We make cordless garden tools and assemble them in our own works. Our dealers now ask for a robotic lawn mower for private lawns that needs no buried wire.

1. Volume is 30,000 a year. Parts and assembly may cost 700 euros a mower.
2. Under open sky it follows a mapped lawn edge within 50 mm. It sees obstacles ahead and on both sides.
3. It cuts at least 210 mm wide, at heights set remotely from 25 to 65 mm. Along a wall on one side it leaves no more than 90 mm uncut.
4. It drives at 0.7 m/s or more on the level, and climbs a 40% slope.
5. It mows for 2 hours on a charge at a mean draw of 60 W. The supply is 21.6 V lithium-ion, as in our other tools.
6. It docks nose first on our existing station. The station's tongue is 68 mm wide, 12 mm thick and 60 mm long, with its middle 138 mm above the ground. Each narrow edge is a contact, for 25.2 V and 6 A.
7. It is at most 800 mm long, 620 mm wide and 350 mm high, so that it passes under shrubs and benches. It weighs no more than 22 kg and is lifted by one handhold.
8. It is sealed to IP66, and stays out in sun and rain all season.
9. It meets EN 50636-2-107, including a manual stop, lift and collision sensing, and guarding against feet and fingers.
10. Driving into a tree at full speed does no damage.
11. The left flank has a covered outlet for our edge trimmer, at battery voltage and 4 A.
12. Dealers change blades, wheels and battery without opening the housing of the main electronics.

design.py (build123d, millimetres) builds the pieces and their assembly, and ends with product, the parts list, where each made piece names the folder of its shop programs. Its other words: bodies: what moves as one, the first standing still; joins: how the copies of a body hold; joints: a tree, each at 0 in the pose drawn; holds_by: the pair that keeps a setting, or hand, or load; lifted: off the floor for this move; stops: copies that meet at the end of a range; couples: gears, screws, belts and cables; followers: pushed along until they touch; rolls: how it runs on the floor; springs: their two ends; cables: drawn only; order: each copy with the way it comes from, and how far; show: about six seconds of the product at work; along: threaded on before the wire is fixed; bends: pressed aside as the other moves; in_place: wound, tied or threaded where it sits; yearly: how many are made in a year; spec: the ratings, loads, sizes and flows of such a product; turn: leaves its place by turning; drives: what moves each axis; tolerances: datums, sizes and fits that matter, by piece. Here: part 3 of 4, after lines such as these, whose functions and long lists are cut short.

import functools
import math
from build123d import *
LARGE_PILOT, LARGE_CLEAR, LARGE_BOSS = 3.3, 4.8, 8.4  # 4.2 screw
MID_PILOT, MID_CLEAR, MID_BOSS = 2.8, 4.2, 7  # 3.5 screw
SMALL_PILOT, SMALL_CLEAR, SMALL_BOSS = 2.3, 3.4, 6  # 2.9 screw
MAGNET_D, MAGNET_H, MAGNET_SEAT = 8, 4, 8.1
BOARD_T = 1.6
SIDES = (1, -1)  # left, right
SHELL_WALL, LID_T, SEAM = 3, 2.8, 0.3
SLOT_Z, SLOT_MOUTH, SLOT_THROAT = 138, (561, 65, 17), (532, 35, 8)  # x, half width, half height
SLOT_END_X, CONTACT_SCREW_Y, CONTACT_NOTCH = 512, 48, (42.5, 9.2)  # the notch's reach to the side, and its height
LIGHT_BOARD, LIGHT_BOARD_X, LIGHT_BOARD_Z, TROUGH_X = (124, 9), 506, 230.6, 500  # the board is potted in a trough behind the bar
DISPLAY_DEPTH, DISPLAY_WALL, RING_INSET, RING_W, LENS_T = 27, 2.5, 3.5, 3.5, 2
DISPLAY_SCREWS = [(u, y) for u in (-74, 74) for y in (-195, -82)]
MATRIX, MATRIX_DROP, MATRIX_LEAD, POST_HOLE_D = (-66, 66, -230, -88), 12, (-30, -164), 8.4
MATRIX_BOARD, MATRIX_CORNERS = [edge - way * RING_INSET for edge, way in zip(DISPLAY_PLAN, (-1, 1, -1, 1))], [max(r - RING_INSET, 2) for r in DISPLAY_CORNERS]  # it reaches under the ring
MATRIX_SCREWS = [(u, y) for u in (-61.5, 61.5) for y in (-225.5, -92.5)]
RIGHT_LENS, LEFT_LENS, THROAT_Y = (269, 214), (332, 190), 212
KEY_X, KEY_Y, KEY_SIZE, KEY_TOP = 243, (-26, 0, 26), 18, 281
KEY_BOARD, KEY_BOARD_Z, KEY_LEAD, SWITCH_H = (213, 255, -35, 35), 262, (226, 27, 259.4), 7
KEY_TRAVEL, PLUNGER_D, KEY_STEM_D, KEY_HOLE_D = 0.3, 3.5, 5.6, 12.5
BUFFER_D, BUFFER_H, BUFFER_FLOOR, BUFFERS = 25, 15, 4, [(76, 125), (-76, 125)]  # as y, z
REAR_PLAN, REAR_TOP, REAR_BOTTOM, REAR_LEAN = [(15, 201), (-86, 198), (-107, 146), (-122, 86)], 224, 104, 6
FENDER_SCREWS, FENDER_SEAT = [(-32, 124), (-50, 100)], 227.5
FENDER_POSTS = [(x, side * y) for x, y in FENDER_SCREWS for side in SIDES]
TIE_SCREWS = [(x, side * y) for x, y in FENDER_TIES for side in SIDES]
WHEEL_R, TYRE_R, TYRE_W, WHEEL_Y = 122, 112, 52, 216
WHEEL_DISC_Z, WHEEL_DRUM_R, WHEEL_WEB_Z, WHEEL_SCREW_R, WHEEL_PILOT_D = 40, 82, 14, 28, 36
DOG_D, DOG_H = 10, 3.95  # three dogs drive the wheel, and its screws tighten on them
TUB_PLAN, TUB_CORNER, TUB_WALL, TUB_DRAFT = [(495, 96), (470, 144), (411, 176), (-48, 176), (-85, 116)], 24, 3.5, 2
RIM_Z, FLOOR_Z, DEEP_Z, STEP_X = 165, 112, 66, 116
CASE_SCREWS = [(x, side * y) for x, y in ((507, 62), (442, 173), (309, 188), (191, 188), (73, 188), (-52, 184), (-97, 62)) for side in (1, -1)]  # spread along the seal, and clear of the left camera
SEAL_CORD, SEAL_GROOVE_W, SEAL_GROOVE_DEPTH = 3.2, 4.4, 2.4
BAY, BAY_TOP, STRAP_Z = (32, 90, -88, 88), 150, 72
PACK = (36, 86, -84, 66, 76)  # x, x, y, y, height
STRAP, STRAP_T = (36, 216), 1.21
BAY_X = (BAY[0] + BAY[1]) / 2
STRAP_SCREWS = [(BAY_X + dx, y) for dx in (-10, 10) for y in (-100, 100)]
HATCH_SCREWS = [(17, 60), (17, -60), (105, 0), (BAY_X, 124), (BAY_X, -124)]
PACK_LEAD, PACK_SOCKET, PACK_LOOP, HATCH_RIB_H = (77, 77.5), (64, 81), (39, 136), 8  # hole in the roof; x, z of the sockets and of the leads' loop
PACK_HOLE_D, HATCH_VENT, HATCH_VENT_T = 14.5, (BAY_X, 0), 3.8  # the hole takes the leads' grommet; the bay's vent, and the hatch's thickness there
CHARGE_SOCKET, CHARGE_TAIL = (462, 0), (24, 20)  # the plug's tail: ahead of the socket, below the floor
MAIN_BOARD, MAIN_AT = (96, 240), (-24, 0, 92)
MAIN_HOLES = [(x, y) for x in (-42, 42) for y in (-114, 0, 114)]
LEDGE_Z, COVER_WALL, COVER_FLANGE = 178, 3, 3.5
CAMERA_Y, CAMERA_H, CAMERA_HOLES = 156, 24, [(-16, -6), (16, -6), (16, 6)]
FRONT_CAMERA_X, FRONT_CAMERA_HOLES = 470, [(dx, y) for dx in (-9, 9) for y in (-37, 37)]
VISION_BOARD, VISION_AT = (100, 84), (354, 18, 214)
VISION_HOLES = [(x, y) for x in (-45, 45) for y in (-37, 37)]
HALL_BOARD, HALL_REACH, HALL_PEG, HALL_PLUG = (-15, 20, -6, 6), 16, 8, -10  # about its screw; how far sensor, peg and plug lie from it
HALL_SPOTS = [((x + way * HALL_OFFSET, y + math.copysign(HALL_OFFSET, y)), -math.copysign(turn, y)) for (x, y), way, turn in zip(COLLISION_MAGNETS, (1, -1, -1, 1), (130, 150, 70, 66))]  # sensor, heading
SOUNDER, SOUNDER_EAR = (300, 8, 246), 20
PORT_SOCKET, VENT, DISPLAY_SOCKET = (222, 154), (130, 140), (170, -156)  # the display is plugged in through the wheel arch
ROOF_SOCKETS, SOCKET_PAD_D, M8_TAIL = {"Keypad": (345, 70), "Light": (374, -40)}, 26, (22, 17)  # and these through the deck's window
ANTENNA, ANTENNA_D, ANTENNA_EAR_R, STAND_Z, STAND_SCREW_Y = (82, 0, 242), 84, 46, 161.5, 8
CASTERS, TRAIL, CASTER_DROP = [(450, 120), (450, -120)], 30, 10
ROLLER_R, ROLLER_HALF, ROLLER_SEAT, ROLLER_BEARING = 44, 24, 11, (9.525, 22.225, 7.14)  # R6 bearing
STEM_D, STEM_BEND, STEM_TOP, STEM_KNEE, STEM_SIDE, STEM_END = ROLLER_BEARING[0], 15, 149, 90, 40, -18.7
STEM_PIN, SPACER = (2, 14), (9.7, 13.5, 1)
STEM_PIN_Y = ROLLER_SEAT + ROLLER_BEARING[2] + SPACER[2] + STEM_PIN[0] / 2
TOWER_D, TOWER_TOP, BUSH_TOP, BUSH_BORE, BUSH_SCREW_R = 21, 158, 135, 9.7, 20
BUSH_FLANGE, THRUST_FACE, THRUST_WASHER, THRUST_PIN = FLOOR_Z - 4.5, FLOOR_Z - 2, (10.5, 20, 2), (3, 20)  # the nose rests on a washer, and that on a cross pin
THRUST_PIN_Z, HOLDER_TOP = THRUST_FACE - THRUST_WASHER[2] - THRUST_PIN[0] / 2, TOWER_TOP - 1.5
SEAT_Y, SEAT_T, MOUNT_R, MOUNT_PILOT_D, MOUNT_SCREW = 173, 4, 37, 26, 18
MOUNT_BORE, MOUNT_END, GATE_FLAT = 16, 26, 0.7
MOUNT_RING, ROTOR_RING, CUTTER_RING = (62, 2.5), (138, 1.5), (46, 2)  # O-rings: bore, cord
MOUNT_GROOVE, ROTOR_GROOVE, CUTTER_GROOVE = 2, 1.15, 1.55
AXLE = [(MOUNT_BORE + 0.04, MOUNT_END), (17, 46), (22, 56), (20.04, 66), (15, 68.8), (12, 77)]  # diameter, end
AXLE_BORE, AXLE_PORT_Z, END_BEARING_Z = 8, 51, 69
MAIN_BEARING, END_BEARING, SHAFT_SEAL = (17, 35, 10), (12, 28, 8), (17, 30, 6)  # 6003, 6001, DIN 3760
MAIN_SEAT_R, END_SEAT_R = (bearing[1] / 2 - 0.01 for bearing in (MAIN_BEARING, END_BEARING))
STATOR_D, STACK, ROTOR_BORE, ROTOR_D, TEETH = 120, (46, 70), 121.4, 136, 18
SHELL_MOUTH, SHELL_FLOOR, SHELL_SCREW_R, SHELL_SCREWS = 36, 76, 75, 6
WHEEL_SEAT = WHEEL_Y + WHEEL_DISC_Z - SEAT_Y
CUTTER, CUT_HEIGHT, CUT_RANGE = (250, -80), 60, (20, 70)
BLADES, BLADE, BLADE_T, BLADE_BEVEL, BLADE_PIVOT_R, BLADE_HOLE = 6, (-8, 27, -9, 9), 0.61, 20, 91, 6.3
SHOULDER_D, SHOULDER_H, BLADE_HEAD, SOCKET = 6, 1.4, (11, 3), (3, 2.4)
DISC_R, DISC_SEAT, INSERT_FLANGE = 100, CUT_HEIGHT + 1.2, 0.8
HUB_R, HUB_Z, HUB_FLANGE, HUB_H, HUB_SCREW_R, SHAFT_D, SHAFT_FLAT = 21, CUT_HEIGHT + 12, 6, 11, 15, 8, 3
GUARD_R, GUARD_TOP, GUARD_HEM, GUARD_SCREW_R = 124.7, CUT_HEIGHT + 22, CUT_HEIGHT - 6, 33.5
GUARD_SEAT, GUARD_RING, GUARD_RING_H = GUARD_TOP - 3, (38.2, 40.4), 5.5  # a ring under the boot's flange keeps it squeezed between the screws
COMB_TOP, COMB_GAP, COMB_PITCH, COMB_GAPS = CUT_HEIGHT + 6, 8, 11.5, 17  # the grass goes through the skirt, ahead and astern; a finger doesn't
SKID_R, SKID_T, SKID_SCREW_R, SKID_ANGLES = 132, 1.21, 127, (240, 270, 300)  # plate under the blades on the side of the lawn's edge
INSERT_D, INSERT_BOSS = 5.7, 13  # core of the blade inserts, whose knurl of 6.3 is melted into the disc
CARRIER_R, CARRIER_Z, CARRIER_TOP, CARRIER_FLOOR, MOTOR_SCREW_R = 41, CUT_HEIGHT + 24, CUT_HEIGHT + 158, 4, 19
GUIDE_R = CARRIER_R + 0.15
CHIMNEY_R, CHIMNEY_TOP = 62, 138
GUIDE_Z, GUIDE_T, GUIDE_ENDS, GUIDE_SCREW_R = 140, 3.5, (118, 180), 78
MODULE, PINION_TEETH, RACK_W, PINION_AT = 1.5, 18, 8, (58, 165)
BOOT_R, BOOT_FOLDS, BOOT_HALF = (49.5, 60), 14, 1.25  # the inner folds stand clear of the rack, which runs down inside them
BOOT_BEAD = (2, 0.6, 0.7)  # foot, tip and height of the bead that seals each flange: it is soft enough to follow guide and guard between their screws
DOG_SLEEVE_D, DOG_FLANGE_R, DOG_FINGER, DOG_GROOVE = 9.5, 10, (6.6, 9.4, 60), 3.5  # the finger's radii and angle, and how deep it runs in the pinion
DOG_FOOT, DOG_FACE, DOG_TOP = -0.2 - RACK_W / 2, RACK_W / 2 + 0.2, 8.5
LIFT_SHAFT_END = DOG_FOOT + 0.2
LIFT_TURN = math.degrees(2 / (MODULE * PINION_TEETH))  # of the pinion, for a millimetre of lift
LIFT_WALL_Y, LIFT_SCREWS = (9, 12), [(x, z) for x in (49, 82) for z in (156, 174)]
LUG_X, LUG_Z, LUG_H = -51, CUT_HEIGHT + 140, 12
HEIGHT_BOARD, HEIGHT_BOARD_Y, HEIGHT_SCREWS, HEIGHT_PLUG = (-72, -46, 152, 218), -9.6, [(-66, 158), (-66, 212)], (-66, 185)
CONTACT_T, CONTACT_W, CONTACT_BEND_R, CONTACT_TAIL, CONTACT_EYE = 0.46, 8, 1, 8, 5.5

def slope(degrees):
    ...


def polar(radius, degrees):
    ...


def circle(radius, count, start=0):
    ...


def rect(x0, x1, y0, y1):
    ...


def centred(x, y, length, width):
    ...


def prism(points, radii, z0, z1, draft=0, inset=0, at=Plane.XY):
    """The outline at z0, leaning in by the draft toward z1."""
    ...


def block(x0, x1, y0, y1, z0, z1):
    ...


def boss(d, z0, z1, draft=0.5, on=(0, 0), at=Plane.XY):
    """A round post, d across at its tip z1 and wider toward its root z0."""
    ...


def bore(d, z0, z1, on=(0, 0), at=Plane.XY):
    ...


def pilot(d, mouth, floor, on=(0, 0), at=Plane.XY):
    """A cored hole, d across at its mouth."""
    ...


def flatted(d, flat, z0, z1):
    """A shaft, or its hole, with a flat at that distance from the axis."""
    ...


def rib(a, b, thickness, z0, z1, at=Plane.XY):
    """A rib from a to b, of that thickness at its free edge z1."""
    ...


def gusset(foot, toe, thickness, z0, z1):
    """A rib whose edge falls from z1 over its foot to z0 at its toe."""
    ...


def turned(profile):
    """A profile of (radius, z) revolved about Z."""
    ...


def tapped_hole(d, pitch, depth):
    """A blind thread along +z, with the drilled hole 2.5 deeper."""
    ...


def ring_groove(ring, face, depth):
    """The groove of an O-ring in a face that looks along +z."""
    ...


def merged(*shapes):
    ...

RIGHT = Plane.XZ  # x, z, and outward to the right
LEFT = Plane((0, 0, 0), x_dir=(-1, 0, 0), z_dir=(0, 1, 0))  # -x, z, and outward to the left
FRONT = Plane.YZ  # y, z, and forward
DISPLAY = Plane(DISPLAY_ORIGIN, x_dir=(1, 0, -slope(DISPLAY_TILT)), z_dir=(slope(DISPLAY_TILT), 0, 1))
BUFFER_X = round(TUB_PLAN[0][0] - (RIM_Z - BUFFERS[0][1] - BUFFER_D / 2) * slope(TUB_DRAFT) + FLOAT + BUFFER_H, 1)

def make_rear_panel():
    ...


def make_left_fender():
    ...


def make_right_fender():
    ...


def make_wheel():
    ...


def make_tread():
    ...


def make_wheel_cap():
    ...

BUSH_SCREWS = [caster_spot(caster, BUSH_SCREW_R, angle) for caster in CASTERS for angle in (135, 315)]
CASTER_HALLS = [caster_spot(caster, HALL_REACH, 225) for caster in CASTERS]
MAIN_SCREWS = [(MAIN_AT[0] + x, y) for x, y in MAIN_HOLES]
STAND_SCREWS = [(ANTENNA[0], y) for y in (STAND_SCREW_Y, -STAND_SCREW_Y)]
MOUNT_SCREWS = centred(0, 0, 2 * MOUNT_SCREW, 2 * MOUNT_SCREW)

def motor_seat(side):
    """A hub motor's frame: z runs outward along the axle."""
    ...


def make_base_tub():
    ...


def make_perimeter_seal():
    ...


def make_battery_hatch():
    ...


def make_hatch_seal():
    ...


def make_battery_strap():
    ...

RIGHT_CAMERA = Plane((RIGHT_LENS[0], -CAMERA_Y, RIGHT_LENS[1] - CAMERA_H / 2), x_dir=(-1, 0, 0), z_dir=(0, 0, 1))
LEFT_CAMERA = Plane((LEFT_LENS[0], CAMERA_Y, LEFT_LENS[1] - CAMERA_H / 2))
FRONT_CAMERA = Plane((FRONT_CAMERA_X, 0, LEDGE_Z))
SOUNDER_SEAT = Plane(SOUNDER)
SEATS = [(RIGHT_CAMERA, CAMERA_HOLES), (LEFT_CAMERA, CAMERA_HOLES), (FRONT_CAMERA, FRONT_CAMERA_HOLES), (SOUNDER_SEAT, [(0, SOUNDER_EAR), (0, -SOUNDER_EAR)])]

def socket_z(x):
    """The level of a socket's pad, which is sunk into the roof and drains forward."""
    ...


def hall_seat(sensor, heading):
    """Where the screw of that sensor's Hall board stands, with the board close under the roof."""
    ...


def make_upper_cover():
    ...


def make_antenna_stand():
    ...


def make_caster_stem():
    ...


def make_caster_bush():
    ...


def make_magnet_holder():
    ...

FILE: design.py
def roller_body(inset):
    r, half = ROLLER_R - inset, ROLLER_HALF - inset
    tread = Edge.make_three_point_arc((r - 0.3, 0, 7), (r - 4.5 + inset * 0.3, 0, half - 6 + inset * 0.3), (28, 0, half))
    corners = [(28, 0, half), (24 + inset / 2, 0, half), (22 + inset / 2, 0, half - 2.5), (0, 0, half - 2.5), (0, 0, -bool(inset)), (r, 0, -bool(inset)), (r - 0.3, 0, 7)]
    return Solid.revolve(Face(Wire([tread, *(Edge.make_line(a, b) for a, b in zip(corners, corners[1:]))])), 360, Axis.Z)


def make_roller_half():
    with BuildPart() as half:
        add(roller_body(0))
        add(roller_body(3.5), mode=Mode.SUBTRACT)
        seat = ROLLER_BEARING[1] / 2
        add(turned([(seat - 1.8, 0), (seat + 1, 0), (seat + 1.5, ROLLER_SEAT - 3), (seat + 2.8, ROLLER_SEAT - 1), (seat + 3, ROLLER_HALF - 4), (seat - 2, ROLLER_HALF - 4), (seat - 2, ROLLER_SEAT)]))
        add(turned([(0, ROLLER_SEAT), (seat - 0.11, ROLLER_SEAT), (seat - 0.02, ROLLER_HALF - 3.3), (seat + 0.6, ROLLER_HALF - 2.4), (0, ROLLER_HALF - 2.4)]), mode=Mode.SUBTRACT)
        add([(Rot(0, 0, 60 * k + 30) * rib((seat + 0.6, 0), (ROLLER_R, 0), 2, ROLLER_HALF, 1)) & roller_body(1.7) for k in range(6)])
        lip = turned([(ROLLER_R - 5.2, -2), (ROLLER_R - 3.7, -2), (ROLLER_R - 3.6, 0), (ROLLER_R - 3, 0.5), (ROLLER_R - 3, 15), (ROLLER_R - 5.5, 15)]) & (roller_body(1.7) + bore(2 * ROLLER_R, -3, 0))
        add([lip & prism([(0, 0), polar(60, a - 20), polar(60, a + 20)], 0, -3, 16) for a in (60, 120)])  # tongues that centre the other half
        skin = bore(2 * ROLLER_R + 4, 9, ROLLER_HALF + 1) - roller_body(1)
        add([(Rot(0, 0, 20 * k + 10) * prism(rect(38, 50, -1.2, 1.2), 0, 8, 26, -2)) & skin for k in range(18)], mode=Mode.SUBTRACT)
    return half.part


# ---------------------------------------------------------------- hub motor


def make_motor_mount():
    groove = MOUNT_RING[0] / 2
    with BuildPart() as mount:
        with BuildSketch(Plane.XZ):
            face = [(MOUNT_PILOT_D / 2 - 0.5, -4), (MOUNT_PILOT_D / 2 - 0.1, -3.4), (MOUNT_PILOT_D / 2, 0), (groove - 0.2, 0), (groove, MOUNT_GROOVE), (groove + 3.2, MOUNT_GROOVE), (groove + 3.4, 0), (MOUNT_R, 0)]
            Polygon((0, -4), *face, (MOUNT_R - 0.3, 5.5), (14.5, 5.5), (13.5, 6.5), (13, MOUNT_END), (0, MOUNT_END), align=None)
        revolve(axis=Axis.Z)
        with Locations(*MOUNT_SCREWS):
            add(boss(10.5, 5, 16, 2))
        with PolarLocations(0, 4, 45):
            add(prism(rect(12, 22, -1.5, 1.5), 0, 14, 5, -2))
        with Locations(*MOUNT_SCREWS):
            add(tapped_hole(5, 0.8, 10), mode=Mode.SUBTRACT)
        add([bore(MOUNT_BORE, -4, MOUNT_END), prism(rect(MOUNT_R - GATE_FLAT, 50, -20, 20), 0, 0, 6, -2)], mode=Mode.SUBTRACT)
    return mount.part


def axle_profile():
    """The axle's outside as (radius, z), with a lead-in on each seat."""
    points, start, widest = [], -4, max(AXLE)[1]
    for d, end in AXLE:
        points += [(d / 2 - 0.5, start), (d / 2, start + 0.5), (d / 2, end)] if end < widest else [(d / 2, start), (d / 2, end)] if end == widest else [(d / 2, start), (d / 2, end - 0.5), (d / 2 - 0.5, end)]
        start = end
    return [p for k, p in enumerate(points) if not k or math.dist(p, points[k - 1]) > 0.1]


def make_motor_axle():
    depth = AXLE_PORT_Z + AXLE_BORE / 2 + 1
    with BuildPart() as axle:
        with BuildSketch(Plane.XZ):
            Polygon((AXLE_BORE / 2, -4), *axle_profile(), (0, AXLE[-1][1]), (0, depth + AXLE_BORE / 2 * slope(20)), (AXLE_BORE / 2, depth), align=None)
        revolve(axis=Axis.Z)
        add(bore(AXLE_BORE, 0, 12, (0, AXLE_PORT_Z), RIGHT), mode=Mode.SUBTRACT)  # the lead's way out to the stator
    return axle.part


def make_rotor_shell():
    r, ears = ROTOR_D / 2, [polar(SHELL_SCREW_R, 360 * k / SHELL_SCREWS) for k in range(SHELL_SCREWS)]
    with BuildPart() as shell:
        with BuildSketch(Plane.XZ):
            outside = [(r + 4, SHELL_MOUTH), (r + 3.2, SHELL_FLOOR + 1), (r + 1, SHELL_FLOOR + 3.5), (19.2, SHELL_FLOOR + 3.5), (18.2, SHELL_FLOOR + 4.5), (17.8, 87), (17, 88), (0, 88)]
            inside = [(0, 84.5), (12, 84.5), (12.4, 77), (END_SEAT_R, 77), (END_SEAT_R, 69.5), (END_SEAT_R + 0.5, 69), (18, 69), (18.4, SHELL_FLOOR - 1), (19.4, SHELL_FLOOR), (r - 3, SHELL_FLOOR), (r - 1.7, SHELL_FLOOR - 1.2), (r - 1.5, STACK[1] + 1)]
            Polygon(*outside, *inside, (r, STACK[1] + 1), (r, SHELL_MOUTH + 0.5), (r + 0.5, SHELL_MOUTH), align=None)
        revolve(axis=Axis.Z)
        add([boss(8.6, SHELL_MOUTH, SHELL_MOUTH + 10, 2, spot) for spot in ears])
        add([bore(4, SHELL_MOUTH, SHELL_MOUTH + 10, spot) for spot in ears], mode=Mode.SUBTRACT)
        with PolarLocations(WHEEL_SCREW_R, 3):
            add([boss(DOG_D + 4, SHELL_FLOOR + 1, WHEEL_SEAT, 3), boss(DOG_D, WHEEL_SEAT, WHEEL_SEAT + DOG_H, 2), boss(10, SHELL_FLOOR + 1, 71, 3)])
            add(Plane((0, 0, WHEEL_SEAT + DOG_H), z_dir=(0, 0, -1)) * tapped_hole(5, 0.8, 10), mode=Mode.SUBTRACT)
    return shell.part


def make_rotor_lid():
    face, r = SHELL_MOUTH, ROTOR_D / 2
    with BuildPart() as lid:
        with BuildSketch(Plane.XZ):
            back = [(15, face - 7), (20.5, face - 7), (21, face - 4), (57.5, face - 4), (58, face - 10), (61.5, face - 10), (62, face - 4), (SHELL_SCREW_R + 4.3, face - 4), (SHELL_SCREW_R + 4.5, face)]
            front = [(r - 0.03, face), (r - 0.03, face + 2.5), (r - 0.53, face + 3), (r - 3.5, face + 3), (r - 3.8, face - 0.5), (22.5, face - 0.5), (21.6, face + 0.5), (21.2, face + 10)]
            Polygon(*back, *front, (MAIN_SEAT_R + 0.5, face + 10), (MAIN_SEAT_R, face + 9.5), (MAIN_SEAT_R, face), (15, face), align=None)
        revolve(axis=Axis.Z)
        add(ring_groove(ROTOR_RING, face, ROTOR_GROOVE), mode=Mode.SUBTRACT)
        with PolarLocations(SHELL_SCREW_R, SHELL_SCREWS):
            add(bore(4.5, face - 5, face), mode=Mode.SUBTRACT)
    return lid.part


# ---------------------------------------------------------------- cutter and its lift


def make_blade():
    x0, x1, y0, y1 = BLADE
    bevel = BLADE_T / slope(BLADE_BEVEL)
    with BuildPart() as blade:
        with BuildSketch():
            with Locations(((x0 + x1) / 2, 0)):
                RectangleRounded(x1 - x0, y1 - y0, 1)
            Circle(BLADE_HOLE / 2, mode=Mode.SUBTRACT)
        extrude(amount=BLADE_T)
        add(prism([(y0, 0), (y1, 0), (y1 - bevel, BLADE_T), (y0 + bevel, BLADE_T)], 0, x0 - 1, x1 + 1, at=FRONT), mode=Mode.INTERSECT)
    return blade.part


BLADE_SCREW = [(0, -8), (1.6, -8), (2, -7.6), (2, 0), (SHOULDER_D / 2, 0), (SHOULDER_D / 2, SHOULDER_H), (BLADE_HEAD[0] / 2, SHOULDER_H), (BLADE_HEAD[0] / 2, SHOULDER_H + 1.4), (3.5, SHOULDER_H + BLADE_HEAD[1]), (0, SHOULDER_H + BLADE_HEAD[1])]


def make_blade_screw():
    with BuildPart() as screw:
        with BuildSketch(Plane.XZ):
            Polygon(*BLADE_SCREW, align=None)
        revolve(axis=Axis.Z)
        with BuildSketch(Plane.XY.offset(SHOULDER_H + BLADE_HEAD[1])):
            RegularPolygon(SOCKET[0] / 2, 6, major_radius=False)
        extrude(amount=-SOCKET[1], mode=Mode.SUBTRACT)
    return screw.part

def make_cutter_disc():
    low = CUT_HEIGHT + 3
    with BuildPart() as disc:
        with BuildSketch(Plane.XZ):
            under = [(6, HUB_Z - 3), (25, HUB_Z - 3), (36, low), (DISC_R, low), (DISC_R - 0.2, low + 7), (DISC_R - 2.4, low + 7), (DISC_R - 2.7, low + 3)]
            Polygon(*under, (37, low + 3), (26, HUB_Z), (HUB_R + 2.6, HUB_Z), (HUB_R + 2.4, HUB_Z + 3), (HUB_R + 0.3, HUB_Z + 3), (HUB_R + 0.1, HUB_Z), (6, HUB_Z), align=None)
        revolve(axis=Axis.Z)
        with PolarLocations(0, BLADES):
            add(prism([(28, low + 7), (37, low + 2), (BLADE_PIVOT_R - 4, low + 2), (BLADE_PIVOT_R - 4, low + 7)], 0, -1, 1, at=RIGHT))
        with PolarLocations(BLADE_PIVOT_R, BLADES):
            add([boss(INSERT_BOSS, low + 1, DISC_SEAT + 12, 1), boss(10, low + 1, DISC_SEAT + INSERT_FLANGE, 10)])
            add(pilot(INSERT_D + 0.02, DISC_SEAT, DISC_SEAT + 10), mode=Mode.SUBTRACT)
        with PolarLocations(HUB_SCREW_R, 3):
            add(bore(4.5, HUB_Z - 4, HUB_Z), mode=Mode.SUBTRACT)
    return disc.part


def make_cutter_hub():
    with BuildPart() as hub:
        add([bore(2 * HUB_R, 0, HUB_FLANGE), bore(16, 0, HUB_H)])
        add(flatted(SHAFT_D + 0.04, SHAFT_FLAT + 0.02, 0, HUB_H), mode=Mode.SUBTRACT)
        with PolarLocations(HUB_SCREW_R, 3):
            add(bore(4, 0, HUB_FLANGE), mode=Mode.SUBTRACT)
    return hub.part


def comb_gaps():
    half = COMB_GAP / 2
    gap = [(-half, GUARD_HEM), (half, GUARD_HEM), (half - 0.3, COMB_TOP), (0.3 - half, COMB_TOP)]
    return [prism([(y + (k - (COMB_GAPS - 1) / 2) * COMB_PITCH, z) for y, z in gap], [0, 0, 2, 2], -GUARD_R - 4, GUARD_R + 4, at=FRONT) & bore(2 * GUARD_R + 6, GUARD_HEM, COMB_TOP) for k in range(COMB_GAPS)]


SKID_SCREWS = [polar(SKID_SCREW_R, angle) for angle in SKID_ANGLES]


def make_cutter_guard():
    top, seat, hem = GUARD_TOP, GUARD_SEAT, GUARD_HEM
    inner, outer = GUARD_RING
    with BuildPart() as guard:
        with BuildSketch(Plane.XZ):
            upper = [(26, top), (35.1, top), (35.3, CARRIER_Z), (37.3, CARRIER_Z), (37.6, top), (GUARD_R - 9, top), (GUARD_R - 0.5, top - 7), (GUARD_R, hem)]
            ring = [(outer + 0.1, seat), (outer, seat - GUARD_RING_H), (inner, seat - GUARD_RING_H), (inner - 0.1, seat)]
            Polygon(*upper, (GUARD_R - 3, hem), (GUARD_R - 3.7, top - 8.3), (GUARD_R - 10, seat), *ring, (26, seat), align=None)
        revolve(axis=Axis.Z)
        add(comb_gaps(), mode=Mode.SUBTRACT)
        with PolarLocations(0, 12, 15):
            add(rib((CHIMNEY_R + 8, 0), (GUARD_R - 12, 0), 2, top - 1, top + 6))
        with PolarLocations(GUARD_SCREW_R, 4, 45):
            add(boss(MID_BOSS, top - 1, CARRIER_Z, 2))
            add(bore(MID_CLEAR, seat, CARRIER_Z), mode=Mode.SUBTRACT)
        add([boss(MID_BOSS, hem, hem + 16, 1, spot) for spot in SKID_SCREWS])
        add([pilot(MID_PILOT, hem, hem + 14, spot) for spot in SKID_SCREWS], mode=Mode.SUBTRACT)
    return guard.part


def make_skid_plate():
    with BuildPart() as plate:
        with BuildSketch() as plan:
            Circle(SKID_R)
            with Locations((0, -DISC_R)):
                Rectangle(2 * SKID_R, SKID_R, align=(Align.CENTER, Align.MAX), mode=Mode.INTERSECT)
            fillet(plan.vertices().group_by(Axis.Y)[-1], 3)
            with Locations(*SKID_SCREWS):
                Circle(MID_CLEAR / 2, mode=Mode.SUBTRACT)
        extrude(amount=SKID_T)
    return plate.part


def boot_fold():
    """The middle line of the bellows as (radius, z); unfolded it is 145 long, and at the lowest cut it spans 89."""
    low, high = GUARD_TOP + 4, CHIMNEY_TOP - 3
    return [(BOOT_R[k % 2], low + (high - low) * k / (BOOT_FOLDS - 1)) for k in range(BOOT_FOLDS)]


def boot_bead(radius, face, way):
    """The corners of a sealing bead on a flange's face; way is 1 on an upper face and -1 on a lower one."""
    foot, tip, height = BOOT_BEAD
    return [(radius + way * width / 2, face + way * rise) for width, rise in ((foot, 0), (tip, height), (-tip, height), (-foot, 0))]


def make_cutter_boot():
    fold, top, bore_r, rim_r = boot_fold(), CHIMNEY_TOP, 37.8, CHIMNEY_R + 3.5
    with BuildPart() as boot:
        with BuildSketch(Plane.XZ):
            outside = [(bore_r, GUARD_TOP), (BOOT_R[0] + BOOT_HALF, GUARD_TOP), *((r + BOOT_HALF, z) for r, z in fold), (BOOT_R[1] + BOOT_HALF, top), *boot_bead((CHIMNEY_R + rim_r) / 2, top, -1), (rim_r, top)]
            inside = [(rim_r, GUIDE_Z), (BOOT_R[1] - BOOT_HALF, GUIDE_Z), *((r - BOOT_HALF, z) for r, z in reversed(fold)), (BOOT_R[0] - BOOT_HALF, CARRIER_Z), *boot_bead(bore_r + 1.4, CARRIER_Z, 1), (bore_r, CARRIER_Z)]
            Polygon(*outside, *inside, align=None)
        revolve(axis=Axis.Z)
    return boot.part


def carrier_room():
    return boss(2 * CARRIER_R - 8.4, CARRIER_TOP + 1, CARRIER_Z + CARRIER_FLOOR, 0.5)


def make_motor_carrier():
    pitch, line = math.pi * MODULE, PINION_AT[0] - MODULE * PINION_TEETH / 2
    root, tip, floor = line - 1.25 * MODULE, line + MODULE, CARRIER_Z + CARRIER_FLOOR
    flank_at = lambda x: pitch / 4 - 0.06 - (x - line) * slope(20)
    teeth = [(x, PINION_AT[1] + (k + 0.5) * pitch + way * flank_at(x)) for k in range(-4, 11) for x, way in ((root, -1), (tip, -1), (tip, 1), (root, 1))]
    with BuildPart() as carrier:
        add(bore(2 * CARRIER_R, CARRIER_Z, CARRIER_TOP))
        chamfer(carrier.faces().sort_by(Axis.Z)[0].edges(), 0.6)
        add(prism([(CARRIER_R - 2, teeth[0][1]), *teeth, (CARRIER_R - 2, teeth[-1][1])], 0, -RACK_W / 2, RACK_W / 2, at=RIGHT))
        add(prism(rect(LUG_X - 6, 2 - CARRIER_R, LUG_Z - LUG_H / 2, LUG_Z + LUG_H / 2), 1, -2.5, 2.5, at=RIGHT))
        add([carrier_room(), pilot(MAGNET_SEAT + 0.05, 2.5, 2.5 - MAGNET_H, (LUG_X, LUG_Z), RIGHT)], mode=Mode.SUBTRACT)
        with PolarLocations(GUARD_SCREW_R, 4, 45):
            add([boss(MID_BOSS, floor - 1, floor + 10), rib((2, 0), (5, 0), 4, floor - 1, floor + 9)])
        with PolarLocations(GUARD_SCREW_R, 4, 45):
            add(pilot(MID_PILOT, CARRIER_Z, floor + 7.5), mode=Mode.SUBTRACT)
        add([bore(24.2, CARRIER_Z, floor), ring_groove(CUTTER_RING, floor, CUTTER_GROOVE), *(bore(4.5, CARRIER_Z, floor, polar(MOTOR_SCREW_R, 90 * k)) for k in range(4))], mode=Mode.SUBTRACT)
    return carrier.part


def guide_slots():
    """The slots for the rack, and for the lug that stops the carrier."""
    lug_stop = LUG_Z - LUG_H / 2 - (CUT_HEIGHT - CUT_RANGE[0])
    slots = [prism(rect(CARRIER_R - 3, CARRIER_R + 6, -RACK_W / 2 - 0.15, RACK_W / 2 + 0.15), 0, GUIDE_Z + GUIDE_T / 2, end, -0.5) for end in GUIDE_ENDS]
    return [*slots, prism(rect(-50, -38, -2.9, 2.9), 0, lug_stop, GUIDE_ENDS[1], -0.5)]


def make_lift_guide():
    (low, high), top, r = GUIDE_ENDS, GUIDE_Z + GUIDE_T, GUIDE_R
    with BuildPart() as guide:
        with BuildSketch(Plane.XZ):
            lower = [(r, low + 1.5), (r + 0.8, low), (r + 2.8, low), (r + 3.3, GUIDE_Z), (CHIMNEY_R + 4.5, GUIDE_Z), (CHIMNEY_R + 4.8, GUIDE_Z - 3), (CHIMNEY_R + 6.6, GUIDE_Z - 3), (CHIMNEY_R + 6.9, GUIDE_Z)]
            Polygon(*lower, (GUIDE_SCREW_R + 7, GUIDE_Z), (GUIDE_SCREW_R + 6.9, top), (r + 3.4, top), (r + 2.9, high), (r + 0.8, high), (r, high - 0.8), align=None)
        revolve(axis=Axis.Z)
        # Walls for the lift motor and the height board
        add(prism(rect(CARRIER_R + 1.5, 92, LIFT_WALL_Y[0], 20), 0, GUIDE_Z, 183, 0.5, (GUIDE_Z - PINION_AT[1]) * slope(0.5)) & block(0, 99, 0, LIFT_WALL_Y[1], 0, 200))
        add(prism(rect(74, 92, 0, 40), 4, GUIDE_Z, top, 2))
        add(rib((HEIGHT_BOARD[0] - 2, -15.5), (-CARRIER_R - 0.5, -15.5), 2.6, GUIDE_Z + 1, HEIGHT_BOARD[3]))
        add(gusset((-58, -15.5), (-58, -34), 1.6, top - 1, 205))
        add([boss(SMALL_BOSS, 15, -HEIGHT_BOARD_Y, 1, spot, RIGHT) for spot in HEIGHT_SCREWS])
        add([gusset(polar(r + 2, angle), polar(r + 24, angle), 1.6, top - 1, high - 6) for angle in (90, 135, 240, 270, 315)])
        add(guide_slots(), mode=Mode.SUBTRACT)
        add(prism(rect(CARRIER_R + 1.7, CARRIER_R + 6, -16, 0), 0, PINION_AT[1] - 14, high, -0.5), mode=Mode.SUBTRACT)  # the pinion's way in
        add(guide_side_holes(), mode=Mode.SUBTRACT)
        fall = [(-14, top), (GUIDE_SCREW_R, top - (GUIDE_SCREW_R + 14) * slope(0.6)), (GUIDE_SCREW_R, top + 0.01)]  # draft under the board's bosses
        add(prism(fall, 0, HEIGHT_SCREWS[0][0] - 5.5, HEIGHT_SCREWS[0][0] + 5.5, -1, at=FRONT), mode=Mode.SUBTRACT)
        with PolarLocations(GUIDE_SCREW_R, 6):
            add(bore(LARGE_CLEAR, GUIDE_Z, top), mode=Mode.SUBTRACT)
    return guide.part


def guide_side_holes():
    holes = [bore(d, 0.5 - LIFT_WALL_Y[0], -LIFT_WALL_Y[1], spot, RIGHT) for d, spot in [(12.2, PINION_AT), *((3.4, spot) for spot in LIFT_SCREWS)]]
    return holes + [pilot(SMALL_PILOT, -HEIGHT_BOARD_Y, 18, spot, RIGHT) for spot in HEIGHT_SCREWS]


def ring_sector(inner, outer, root, tip, angle):
    """A part of a ring that runs clockwise from the x axis, a little narrower at its tip."""
    return Solid.revolve(Face(Wire.make_polygon([(inner, 0, root), (outer, 0, root), (outer - 0.1, 0, tip), (inner + 0.1, 0, tip)])), angle, -Axis.Z)


def make_lift_pinion():
    pitch_r = MODULE * PINION_TEETH / 2
    base, root, tip = pitch_r * math.cos(math.radians(20)), pitch_r - 1.25 * MODULE, pitch_r + MODULE
    involute = lambda r: math.degrees(math.tan(a := math.acos(base / r)) - a)
    half = lambda r: 90 / PINION_TEETH - 0.3 + involute(pitch_r) - involute(max(r, base))
    edges = []
    for k in range(PINION_TEETH):
        middle = 360 * k / PINION_TEETH
        spot = lambda r, way: polar(r, middle + way * half(r))
        for way in (-1, 1):
            edges += [Edge.make_line(spot(root, way), spot(base, way)), Edge.make_spline([Vector(spot(base + (tip - base) * (j / 4) ** 1.5, way)) for j in range(5)])]
        edges += [Edge.make_line(spot(tip, -1), spot(tip, 1)), Edge.make_line(spot(root, 1), polar(root, middle + 360 / PINION_TEETH - half(root)))]
    with BuildPart() as pinion:
        extrude(Face(Wire(edges)), RACK_W / 2, (0, 0, 1), both=True)
        inner, outer, angle = DOG_FINGER
        groove, web = angle + (CUT_RANGE[1] - CUT_RANGE[0]) * LIFT_TURN + 8, 20
        for start, sweep_angle in ((0, groove), (groove + web, 360 - groove - 2 * web)):  # the finger's groove, and a pocket that is too short for it
            add(Rot(0, 0, -start) * ring_sector(inner - 0.3, outer + 0.3, RACK_W / 2, RACK_W / 2 - DOG_GROOVE, sweep_angle), mode=Mode.SUBTRACT)
        add(turned([(inner, -RACK_W / 2), (outer, -RACK_W / 2), (outer - 0.2, -1.5), (inner + 0.2, -1.5)]), mode=Mode.SUBTRACT)
        add(bore(DOG_SLEEVE_D + 0.3, -RACK_W / 2, RACK_W / 2), mode=Mode.SUBTRACT)
    return pinion.part


def make_lift_dog():
    """The pinion turns freely on the dog's sleeve, and the cutter's weight lays the end of its groove against the finger: over a bump the cutter rises by itself."""
    inner, outer, angle = DOG_FINGER
    with BuildPart() as dog:
        add([bore(DOG_SLEEVE_D, DOG_FACE, DOG_FOOT), bore(2 * DOG_FLANGE_R, DOG_FACE, DOG_FACE + 2.5), boss(DOG_SLEEVE_D + 1, DOG_FACE + 2, DOG_TOP, 1)])
        add(ring_sector(inner, outer, DOG_FACE, DOG_FACE - DOG_GROOVE, angle))
        add(flatted(5.9, 2.45, DOG_FOOT, DOG_TOP), mode=Mode.SUBTRACT)
    return dog.part


# ---------------------------------------------------------------- boards


def board(plan, holes=(), d=3.2):
    with BuildPart() as bare:
        add(prism(plan, 2, 0, BOARD_T))
        for spot in holes:
            add(bore(d, 0, BOARD_T, spot), mode=Mode.SUBTRACT)
    return bare.part


def make_main_board():
    return board(centred(0, 0, *MAIN_BOARD), MAIN_HOLES, 4.3)


def make_vision_board():
    return board(centred(0, 0, *VISION_BOARD), VISION_HOLES, 3.2)


def make_display_board():
    with BuildPart() as bare:
        add(prism(rect(*MATRIX_BOARD), MATRIX_CORNERS, 0, BOARD_T))
        add([bore(d, 0, BOARD_T, spot) for d, spots in ((3.2, MATRIX_SCREWS), (POST_HOLE_D, DISPLAY_SCREWS)) for spot in spots], mode=Mode.SUBTRACT)
    return bare.part


def make_key_board():
    return board(rect(*KEY_BOARD))


def make_hall_board():
    return board(rect(*HALL_BOARD), [(0, 0), (HALL_PEG, 0)], 3.2)


def make_height_board():
    return board(rect(-HEIGHT_BOARD[1], -HEIGHT_BOARD[0], *HEIGHT_BOARD[2:]), [(-x, z) for x, z in HEIGHT_SCREWS], 3.2)


def make_light_board():
    return board(centred(0, 0, *LIGHT_BOARD))


# ---------------------------------------------------------------- bought parts


def make_screw(d, length, head_d, head_h, point=False):
    tip = [(0.1 * d, -length), (d / 2, 0.8 * d - length)] if point else [(0.38 * d, -length), (d / 2, 0.12 * d - length)]
    with BuildPart() as screw:
        add(turned([(0, -length), *tip, (d / 2, 0), (head_d / 2, 0), (head_d / 2, 0.55 * head_h), (0.32 * head_d, head_h), (0, head_h)]))
        add(merged(*(prism(centred(0, 0, a * d, b * d), 0, 0.4 * head_h, head_h) for a, b in ((0.9, 0.2), (0.2, 0.9)))), mode=Mode.SUBTRACT)
    return screw.part


def make_ring(inner_d, outer_d, height):
    with BuildPart() as ring:
        add(bore(outer_d, 0, height))
        if inner_d:
            add(bore(inner_d, 0, height), mode=Mode.SUBTRACT)
    return ring.part


def make_o_ring(d, cord_d):
    with BuildPart() as ring:
        Torus((d + cord_d) / 2, cord_d / 2)
    return ring.part


def make_lead_bush():
    with BuildPart() as bush:
        add(turned([(3.5, 4.1), (AXLE_BORE / 2, 4.1), (AXLE_BORE / 2, 11), (4.7, 11), (4.7, 12), (3.5, 12)]))
    return bush.part


def make_lead_grommet():
    """Closes the hole between battery bay and tub; it is moulded round the three leads."""
    hole = PACK_HOLE_D / 2 + 0.2
    with BuildPart() as grommet:
        add(turned([(0, -5.7), (hole - 0.3, -5.7), (hole + 0.5, -4.8), (hole + 0.5, -TUB_WALL), (hole, -TUB_WALL), (hole, 0), (10, 0), (9.8, 2), (0, 2)]))
        add([bore(2.9, -6, 3, (0, y)) for y in (-4, 0, 4)], mode=Mode.SUBTRACT)
    return grommet.part


def make_angled_plug(d, tail):
    ahead, height = tail
    with BuildPart() as plug:
        add([bore(d + 3, 4.5, 13), bore(d + 1, 13, height + d / 2), bore(d / 2 + 3, 0, ahead, (0, height), FRONT)])
        add(bore(d, 4.5, 11), mode=Mode.SUBTRACT)
    return plug.part


def make_buffer():
    with BuildPart() as buffer:
        add(turned([(MID_CLEAR / 2, 0), (BUFFER_D / 2, 0), (BUFFER_D / 2, BUFFER_H - 0.5), (BUFFER_D / 2 - 0.5, BUFFER_H), (4.5, BUFFER_H), (4.5, BUFFER_FLOOR), (MID_CLEAR / 2, BUFFER_FLOOR)]))
    return buffer.part


def hexagon(across, z0, z1):
    return prism([polar(across / math.sqrt(3), 60 * k) for k in range(6)], 0, z0, z1)


def make_lock_nut():
    with BuildPart() as nut:
        add(hexagon(18, 0, 6))
        add(bore(12, 0, 6), mode=Mode.SUBTRACT)
    return nut.part


def make_panel_fitting(body, way_d=0):
    """A fitting with an M12 x 1.5 thread below its hexagon; body is its (radius, z) above."""
    with BuildPart() as fitting:
        add([bore(12, 0, -10), hexagon(15, 0, 3.5), turned([(0, 3.5), *body, (0, body[-1][1])])])
        if way_d:
            add(bore(way_d, -10, 30), mode=Mode.SUBTRACT)
    return fitting.part


def make_hub_stator():
    low, high = STACK
    tooth = [(39, -3.5), (56, -3.5), (57, -8.8), polar(STATOR_D / 2, -8.6), (STATOR_D / 2, 0), polar(STATOR_D / 2, 8.6), (57, 8.8), (56, 3.5), (39, 3.5)]
    with BuildPart() as stator:
        add(turned([(10, 56), (16, 56), (16, 59), (35, 59), (35, low), (40.5, low), (40.5, high), (35, high), (35, 63), (16, 63), (16, 66), (10, 66)]))
        with PolarLocations(0, TEETH):
            add(prism(tooth, 0, low, high) + prism(rect(-6.8, 6.8, low - 4, high + 4), 4, 42, 55, at=FRONT))
    return stator.part


def make_cutter_motor():
    face = CARRIER_Z + CARRIER_FLOOR
    with BuildPart() as motor:
        add(turned([(5, face - 3), (12, face - 3), (12, face), (28.5, face), (28.5, face + 12), (28, face + 12), (28, face + 68), (28.5, face + 68), (28.5, face + 78), (14, face + 80), (0, face + 80), (0, face + 20), (5, face + 20)]))
        add([bore(4, face, face + 8, polar(MOTOR_SCREW_R, 90 * k)) for k in range(4)], mode=Mode.SUBTRACT)
    return motor.part


def make_cutter_shaft():
    end, shoulder = HUB_Z + 0.3, HUB_Z + HUB_H
    with BuildPart() as shaft:
        add([flatted(SHAFT_D, SHAFT_FLAT, end, shoulder), bore(9.94, shoulder, CARRIER_Z + CARRIER_FLOOR + 20)])  # the hub is drawn against the step
        add(bore(4, end, end + 12), mode=Mode.SUBTRACT)
    return shaft.part


def make_lift_motor():
    (x, z), face = PINION_AT, -LIFT_WALL_Y[1]
    with BuildPart() as motor:
        add([prism(rect(x - 13, x + 33, z - 16, z + 16), 3, face, face - 24, at=RIGHT), bore(12, face, face + 2.5, PINION_AT, RIGHT), bore(24.4, x + 33, x + 72, (12.4 - face, z + 4), FRONT)])
        add([bore(6.06, face + 3, face - 15, PINION_AT, RIGHT), *(bore(3, face, face - 7, spot, RIGHT) for spot in LIFT_SCREWS)], mode=Mode.SUBTRACT)
    return motor.part


def make_lift_shaft():
    with BuildPart() as shaft:
        add([flatted(6, 2.5, LIFT_SHAFT_END, DOG_TOP), bore(6, DOG_TOP, LIFT_WALL_Y[1] + 15)])
        add(bore(3, LIFT_SHAFT_END, LIFT_SHAFT_END + 9), mode=Mode.SUBTRACT)
    return shaft.part


def make_battery_pack():
    with BuildPart() as pack:
        add(prism(rect(*PACK[:4]), 5, STRAP_Z, STRAP_Z + PACK[4]))
        chamfer(pack.edges().group_by(Axis.Z)[-1], 1.5)
        add(block(PACK_SOCKET[0], PACK_SOCKET[0] + 14, PACK[3], PACK[3] + 18, PACK_SOCKET[1] - 7, PACK_SOCKET[1] + 7))  # power and signal sockets, which face astern
    return pack.part


def make_side_camera():
    reach = THROAT_Y - CAMERA_Y - 8  # the cover sways clear of the lens
    with BuildPart() as camera:
        add([prism(centred(0, 0, 40, 22), 3, 0, 3), prism(centred(0, CAMERA_H / 2, 24, CAMERA_H), 3, 10, 6 - reach, at=RIGHT), bore(14, 0, -reach, (0, CAMERA_H / 2), RIGHT)])
        add([bore(SMALL_CLEAR, 0, 3, spot) for spot in CAMERA_HOLES] + [bore(9, 1 - reach, -reach, (0, CAMERA_H / 2), RIGHT)], mode=Mode.SUBTRACT)
    return camera.part


def make_front_camera():
    lenses = [(14, (-14, 28)), (11, (8, 28)), (7, (22, 28))]
    with BuildPart() as camera:
        add([prism(centred(0, 0, 28, 86), 3, 0, 3), prism(rect(-31, 31, 1, 39), 4, -12, 27, at=FRONT), *(bore(d, 27, 33, spot, FRONT) for d, spot in lenses)])
        add([bore(SMALL_CLEAR, 0, 3, spot) for spot in FRONT_CAMERA_HOLES] + [bore(d - 3, 32, 33, spot, FRONT) for d, spot in lenses], mode=Mode.SUBTRACT)
    return camera.part


def make_sounder():
    with BuildPart() as sounder:
        add([prism(centred(0, 0, 12, 2 * SOUNDER_EAR + 10), 5, 0, 3), bore(31, 0, 16)])
        add([bore(20, 10, 16), *(bore(SMALL_CLEAR, 0, 3, (0, y)) for y in (SOUNDER_EAR, -SOUNDER_EAR))], mode=Mode.SUBTRACT)
    return sounder.part


def make_antenna():
    with BuildPart() as antenna:
        add(turned([(0, 0), (ANTENNA_D / 2, 0), (ANTENNA_D / 2, 6), (33, 8), (32, 14), (0, 14)]))
        with PolarLocations(ANTENNA_EAR_R, 3):
            add(bore(11, 0, 3))
            add(bore(SMALL_CLEAR, 0, 3), mode=Mode.SUBTRACT)
    return antenna.part


def make_key_switch():
    with BuildPart() as switch:
        add(block(-3, 3, -3, 3, 0, 3.5))
        add([bore(4.6, 1.8 - KEY_TRAVEL, 2.3), bore(PLUNGER_D + 0.06, 2.3, 3.5)], mode=Mode.SUBTRACT)
    return switch.part


def make_key_plunger():
    with BuildPart() as plunger:
        add([bore(4.5, 1.8, 2.3), bore(PLUNGER_D, 2.3, SWITCH_H)])
    return plunger.part


def make_blade_insert():
    with BuildPart() as insert:
        add(turned([(2.1, 0), (4, 0), (4, -INSERT_FLANGE), (INSERT_D / 2, -INSERT_FLANGE), (INSERT_D / 2, -8), (2, -8), (2, -INSERT_FLANGE), (2.1, -INSERT_FLANGE)]))
    return insert.part


# ---------------------------------------------------------------- places

OVER = Rot(180, 0, 0)
MOTORS = [Location(motor_seat(side)) for side in SIDES]
WHEELS = [motor * Pos(0, 0, WHEEL_Y - SEAT_Y) for motor in MOTORS]
MOTOR_SCREWS = [motor * Pos(x, y, (y - 4) * slope(0.5) - SEAT_T) * OVER for motor in MOTORS for x, y in MOUNT_SCREWS]
WHEEL_SCREWS = [wheel * Pos(x, y, WHEEL_DISC_Z + DOG_H) for wheel in WHEELS for x, y in circle(WHEEL_SCREW_R, 3)]
SPINDLE = Pos(CUTTER)
PINION = SPINDLE * Pos(PINION_AT[0], 0, PINION_AT[1]) * Rot(-90, 0, 0)
BLADE_PLACES = [SPINDLE * Rot(0, 0, 360 * k / BLADES) * Pos(BLADE_PIVOT_R, 0) for k in range(BLADES)]
ROLLERS = [Pos(x - TRAIL, y, ROLLER_R) * Rot(-90, 0, 0) for x, y in CASTERS]
ROLLER_SIDES = [roller * turn for roller in ROLLERS for turn in (Rot(), OVER)]
HALL_PLACES = [Pos(hall_seat(*spot)) * Rot(0, 0, spot[1]) * OVER for spot in HALL_SPOTS] + [Pos(*spot, TOWER_TOP + TUB_WALL) * Rot(0, 0, 45 * side) for spot, side in zip(CASTER_HALLS, SIDES)]
VISION = Pos(VISION_AT) * OVER
MATRIX_PLACE = Location(DISPLAY) * Pos(0, 0, -MATRIX_DROP - BOARD_T)
GLAND = Location(DISPLAY) * Pos(*MATRIX_LEAD, -DISPLAY_DEPTH) * OVER
LIGHT = Location(FRONT) * Pos(0, LIGHT_BOARD_Z, LIGHT_BOARD_X - BOARD_T)
HEIGHT_PLACE = SPINDLE * Location(LEFT) * Pos(0, 0, HEIGHT_BOARD_Y)
CONTACTS = [Location(Plane((SLOT_END_X - CONTACT_T, side * CONTACT_SCREW_Y, SLOT_Z), x_dir=(0, -side, 0), z_dir=(1, 0, 0))) for side in SIDES]
CHARGE_PLACE = Pos(*CHARGE_SOCKET, FLOOR_Z) * OVER
SWITCHES = [Pos(KEY_X, y, KEY_BOARD_Z + BOARD_T) for y in KEY_Y]
BUFFER_PLACES = [Pos(BUFFER_X, y, z) * Rot(0, -90, 0) for y, z in BUFFERS]
KEYPAD_PLACE, LIGHT_PLACE = (Pos(x, y, socket_z(x)) * Rot(0, 0, turn) for (x, y), turn in zip(ROOF_SOCKETS.values(), (180, 90)))
DISPLAY_PLACE = Pos(*DISPLAY_SOCKET, LEDGE_Z) * Rot(0, 0, -90)
HATCH_VENT_PLACE = Pos(*HATCH_VENT, DEEP_Z - SEAL_GROOVE_DEPTH - HATCH_VENT_T) * OVER


def from_above(spots, z, place=Pos()):
    return [place * Pos(x, y, z) for x, y in spots]


def from_below(spots, z, place=Pos()):
    return [place * Pos(x, y, z) * OVER for x, y in spots]


if __name__ == "__main__":
    large, mid, small = make_screw(4.2, 16, 8, 3.4, True), make_screw(3.5, 13, 6.6, 2.9, True), make_screw(2.9, 9.5, 5.5, 2.4, True)
    m5, m4, m4_short, m4_cap, m3 = make_screw(5, 10, 9.5, 3.7), make_screw(4, 10, 8, 3.1), make_screw(4, 8, 8, 3.1), make_screw(4, 10, 7, 4), make_screw(3, 8, 5.6, 2.4)
    m5_cap = make_screw(5, 12, 8.5, 5)
    magnet, wide_washer, small_washer = make_ring(0, MAGNET_D, MAGNET_H), make_ring(4.3, 12, 1), make_ring(3.2, 9, 0.8)
    gland, m8_socket, m8_plug = make_panel_fitting([(6, 3.5), (6, 5.5), (8.3, 6), (8.3, 16), (6, 20)], 4.1), make_panel_fitting([(4, 3.5), (4, 11)]), make_angled_plug(8, M8_TAIL)
    each = lambda places, shape: [place * shape for place in places]
    assembly = Compound(children=[
        Location() * make_base_tub(),  # Base tub-1
        Location() * make_perimeter_seal(),  # Perimeter seal-1
        Location() * make_upper_cover(),  # Upper cover-1
        *each(from_above(CASE_SCREWS, RIM_Z + COVER_FLANGE), large),  # Case screw
        Location() * make_battery_pack(),  # Battery pack-1
        Pos(*PACK_LEAD, BAY_TOP + TUB_WALL) * make_lead_grommet(),  # Lead grommet-1
        Pos(BAY_X, 0, STRAP_Z - STRAP_T) * make_battery_strap(),  # Battery strap-1
        *each(from_below(STRAP_SCREWS, STRAP_Z - STRAP_T), large),  # Strap screw
        Location() * make_hatch_seal(),  # Hatch seal-1
        Location() * make_battery_hatch(),  # Battery hatch-1
        *each(from_below(HATCH_SCREWS, DEEP_Z - SEAL_GROOVE_DEPTH - 3), large),  # Hatch screw
        Pos(MAIN_AT) * make_main_board(),  # Main board-1
        *each(from_above(MAIN_SCREWS, MAIN_AT[2] + BOARD_T), mid),  # Main board screw
        VISION * make_vision_board(),  # Vision board-1
        *each(from_above(VISION_HOLES, BOARD_T, VISION), small),  # Vision board screw
        *each(HALL_PLACES, make_hall_board()),  # Hall board
        *each([place * Pos(0, 0, BOARD_T) for place in HALL_PLACES], small),  # Hall board screw
        Pos(*ANTENNA[:2], STAND_Z + 3) * make_antenna_stand(),  # Antenna stand-1
        *each(from_above(STAND_SCREWS, STAND_Z + 5.5), mid),  # Stand screw
        Pos(ANTENNA) * make_antenna(),  # Satellite antenna-1
        *each(from_above(circle(ANTENNA_EAR_R, 3), 3, Pos(ANTENNA)), small),  # Antenna screw
        *each([Location(RIGHT_CAMERA), Location(LEFT_CAMERA)], make_side_camera()),  # Side camera
        Location(FRONT_CAMERA) * make_front_camera(),  # Front camera-1
        Location(SOUNDER_SEAT) * make_sounder(),  # Alarm sounder-1
        *each([place for seat, spots in SEATS for place in from_above(spots, 3, Location(seat))], small),  # Sensor screw
        KEYPAD_PLACE * m8_socket,  # Keypad socket-1
        KEYPAD_PLACE * m8_plug,  # Keypad plug-1
        LIGHT_PLACE * m8_socket,  # Light socket-1
        LIGHT_PLACE * m8_plug,  # Light plug-1
        DISPLAY_PLACE * m8_socket,  # Display socket-1
        DISPLAY_PLACE * m8_plug,  # Display plug-1
        CHARGE_PLACE * make_panel_fitting([(6, 3.5), (6, 11)]),  # Charging socket-1
        CHARGE_PLACE * make_angled_plug(12, CHARGE_TAIL),  # Charging plug-1
        Pos(*PORT_SOCKET, LEDGE_Z) * make_panel_fitting([(7, 3.5), (7, 10), (8, 10), (8, 18)]),  # Trimmer socket-1
        *each([Pos(*VENT, LEDGE_Z), HATCH_VENT_PLACE], make_panel_fitting([(7.4, 3.5), (7.4, 6), (6, 7)])),  # Pressure vent
        *each([CHARGE_PLACE * Pos(0, 0, -TUB_WALL - 6), *(place * Pos(0, 0, -COVER_WALL - 6) for place in (KEYPAD_PLACE, LIGHT_PLACE, DISPLAY_PLACE, *from_above((PORT_SOCKET, VENT), LEDGE_Z))), HATCH_VENT_PLACE * Pos(0, 0, -HATCH_VENT_T - 6)], make_lock_nut()),  # Lock nut
        # Hub motors and drive wheels
        *each(MOTORS, make_motor_mount()),  # Motor mount
        *each([motor * Pos(0, 0, MOUNT_GROOVE - MOUNT_RING[1] / 2) for motor in MOTORS], make_o_ring(*MOUNT_RING)),  # Motor O-ring
        *each(MOTOR_SCREWS, make_ring(5.3, 10, 1)),  # Motor washer
        *each([place * Pos(0, 0, 1) for place in MOTOR_SCREWS], m5_cap),  # Motor screw
        *each(MOTORS, make_motor_axle()),  # Motor axle
        *each([motor * Location(RIGHT) * Pos(0, AXLE_PORT_Z) for motor in MOTORS], make_lead_bush()),  # Lead bush
        *each(MOTORS, make_hub_stator()),  # Hub stator
        *each([motor * Pos(0, 0, STACK[0] - 1) for motor in MOTORS], make_ring(ROTOR_BORE, ROTOR_D - 0.06, STACK[1] - STACK[0] + 2)),  # Hub rotor
        *each([motor * Pos(0, 0, SHELL_MOUTH) for motor in MOTORS], make_ring(MAIN_BEARING[0], 22.8, MAIN_BEARING[2])),  # Main bearing inner ring
        *each([motor * Pos(0, 0, SHELL_MOUTH) for motor in MOTORS], make_ring(22.9, *MAIN_BEARING[1:])),  # Main bearing outer ring
        *each([motor * Pos(0, 0, END_BEARING_Z) for motor in MOTORS], make_ring(END_BEARING[0], 17.1, END_BEARING[2])),  # End bearing inner ring
        *each([motor * Pos(0, 0, END_BEARING_Z) for motor in MOTORS], make_ring(17.2, *END_BEARING[1:])),  # End bearing outer ring
        *each([motor * Pos(0, 0, SHELL_MOUTH - 7) for motor in MOTORS], make_ring(*SHAFT_SEAL)),  # Shaft seal
        *each(MOTORS, make_rotor_shell()),  # Rotor shell
        *each(MOTORS, make_rotor_lid()),  # Rotor lid

        *each([motor * Pos(0, 0, SHELL_MOUTH - ROTOR_GROOVE + ROTOR_RING[1] / 2) for motor in MOTORS], make_o_ring(*ROTOR_RING)),  # Rotor O-ring
        *each([place for motor in MOTORS for place in from_below(circle(SHELL_SCREW_R, SHELL_SCREWS), SHELL_MOUTH - 4, motor)], m4),  # Rotor screw
        *each(WHEELS, make_wheel()),  # Wheel
        *each(WHEELS, make_tread()),  # Tread
        *each(WHEEL_SCREWS, make_ring(5.3, 15, 1.2)),  # Wheel washer
        *each([place * Pos(0, 0, 1.2) for place in WHEEL_SCREWS], m5),  # Wheel screw
        *each(WHEELS, make_wheel_cap()),  # Wheel cap
        # Casters
        *each(from_above(CASTERS, 0), make_caster_stem()),  # Caster stem
        *each([Pos(x, y + THRUST_PIN[1] / 2, THRUST_PIN_Z) * Rot(90, 0, 0) for x, y in CASTERS], make_ring(0, *THRUST_PIN)),  # Thrust pin
        *each(from_above(CASTERS, THRUST_FACE - THRUST_WASHER[2]), make_ring(*THRUST_WASHER)),  # Thrust washer
        *each([Pos(caster) * Rot(0, 0, -45 * side) for caster, side in zip(CASTERS, SIDES)], make_caster_bush()),  # Caster bush
        *each(from_below(BUSH_SCREWS, BUSH_FLANGE), mid),  # Bush screw
        *each(from_above(CASTERS, 0), make_magnet_holder()),  # Magnet holder
        *each(from_above(CASTERS, STEM_TOP + 3.5), make_ring(10, 18, 4)),  # Ring magnet
        *each(from_above(CASTERS, STEM_TOP + 2.5), m4_cap),  # Holder screw
        *each([Pos(x - TRAIL, y + STEM_PIN_Y, ROLLER_R - STEM_PIN[1] / 2) for x, y in CASTERS], make_ring(0, *STEM_PIN)),  # Stem pin
        *each([place * Pos(0, 0, ROLLER_SEAT + ROLLER_BEARING[2]) for place in ROLLERS], make_ring(*SPACER)),  # Roller spacer
        *each(ROLLER_SIDES, make_roller_half()),  # Roller half
        *each([place * Pos(0, 0, ROLLER_SEAT) for place in ROLLER_SIDES], make_ring(ROLLER_BEARING[0], 13.8, ROLLER_BEARING[2])),  # Roller bearing inner ring
        *each([place * Pos(0, 0, ROLLER_SEAT) for place in ROLLER_SIDES], make_ring(13.9, *ROLLER_BEARING[1:])),  # Roller bearing outer ring
        *each([place * Pos(0, 0, -STEM_END) for place in ROLLER_SIDES[1::2]], wide_washer),  # Roller washer
        *each([place * Pos(0, 0, 1 - STEM_END) for place in ROLLER_SIDES[1::2]], m4_short),  # Roller screw
        # Cutter and lift
        SPINDLE * make_lift_guide(),  # Lift guide-1
        *each(from_above(circle(GUIDE_SCREW_R, 6), GUIDE_Z + GUIDE_T, SPINDLE), large),  # Guide screw
        HEIGHT_PLACE * make_height_board(),  # Height board-1
        *each(from_above([(-x, z) for x, z in HEIGHT_SCREWS], BOARD_T, HEIGHT_PLACE), small),  # Height board screw
        SPINDLE * make_lift_motor(),  # Lift motor-1
        PINION * make_lift_shaft(),  # Lift motor shaft-1
        *each([SPINDLE * Location(RIGHT) * Pos(x, z, (PINION_AT[1] - z + 2) * slope(0.5) - LIFT_WALL_Y[0]) for x, z in LIFT_SCREWS], m3),  # Lift motor screw
        PINION * make_lift_dog(),  # Lift dog-1
        PINION * make_lift_pinion(),  # Lift pinion-1
        PINION * Pos(0, 0, DOG_FOOT) * OVER * make_ring(3.2, 12, 1),  # Pinion washer-1
        PINION * Pos(0, 0, DOG_FOOT - 1) * OVER * m3,  # Pinion screw-1
        SPINDLE * make_motor_carrier(),  # Motor carrier-1
        SPINDLE * Location(RIGHT) * Pos(LUG_X, LUG_Z, 2.5 - MAGNET_H) * magnet,  # Height magnet-1
        SPINDLE * Pos(0, 0, CARRIER_Z + CARRIER_FLOOR - CUTTER_GROOVE + CUTTER_RING[1] / 2) * make_o_ring(*CUTTER_RING),  # Cutter O-ring-1
        SPINDLE * make_cutter_motor(),  # Cutter motor-1
        SPINDLE * make_cutter_shaft(),  # Cutter motor shaft-1
        *each(from_below(circle(MOTOR_SCREW_R, 4), CARRIER_Z, SPINDLE), m4),  # Cutter motor screw
        SPINDLE * make_cutter_boot(),  # Cutter boot-1
        SPINDLE * make_cutter_guard(),  # Cutter guard-1
        *each(from_below(circle(GUARD_SCREW_R, 4, 45), GUARD_SEAT, SPINDLE), mid),  # Guard screw
        SPINDLE * Pos(0, 0, HUB_Z) * make_cutter_hub(),  # Cutter hub-1
        SPINDLE * Pos(0, 0, HUB_Z - 1) * wide_washer,  # Hub washer-1
        SPINDLE * Pos(0, 0, HUB_Z - 1) * OVER * m4,  # Hub screw-1
        SPINDLE * make_cutter_disc(),  # Cutter disc-1
        *each(from_below(circle(HUB_SCREW_R, 3), HUB_Z - 3, SPINDLE), m4_short),  # Disc screw
        *each([place * Pos(0, 0, DISC_SEAT) * OVER for place in BLADE_PLACES], make_blade_insert()),  # Blade insert
        *each([place * Pos(0, 0, CUT_HEIGHT - 0.15) for place in BLADE_PLACES], make_blade()),  # Blade
        *each([place * Pos(0, 0, DISC_SEAT) * OVER for place in BLADE_PLACES], make_blade_screw()),  # Blade screw
        SPINDLE * Pos(0, 0, GUARD_HEM - SKID_T) * make_skid_plate(),  # Skid plate-1
        *each(from_below(SKID_SCREWS, GUARD_HEM - SKID_T, SPINDLE), mid),  # Skid screw
        # Rear panel and fenders
        Location() * make_rear_panel(),  # Rear panel-1
        Location() * make_left_fender(),  # Left fender-1
        Location() * make_right_fender(),  # Right fender-1
        *each(from_above(FENDER_POSTS, FENDER_SEAT), large),  # Fender screw
        *each(from_below(TIE_SCREWS, REAR_TOP - SHELL_WALL), large),  # Tie screw
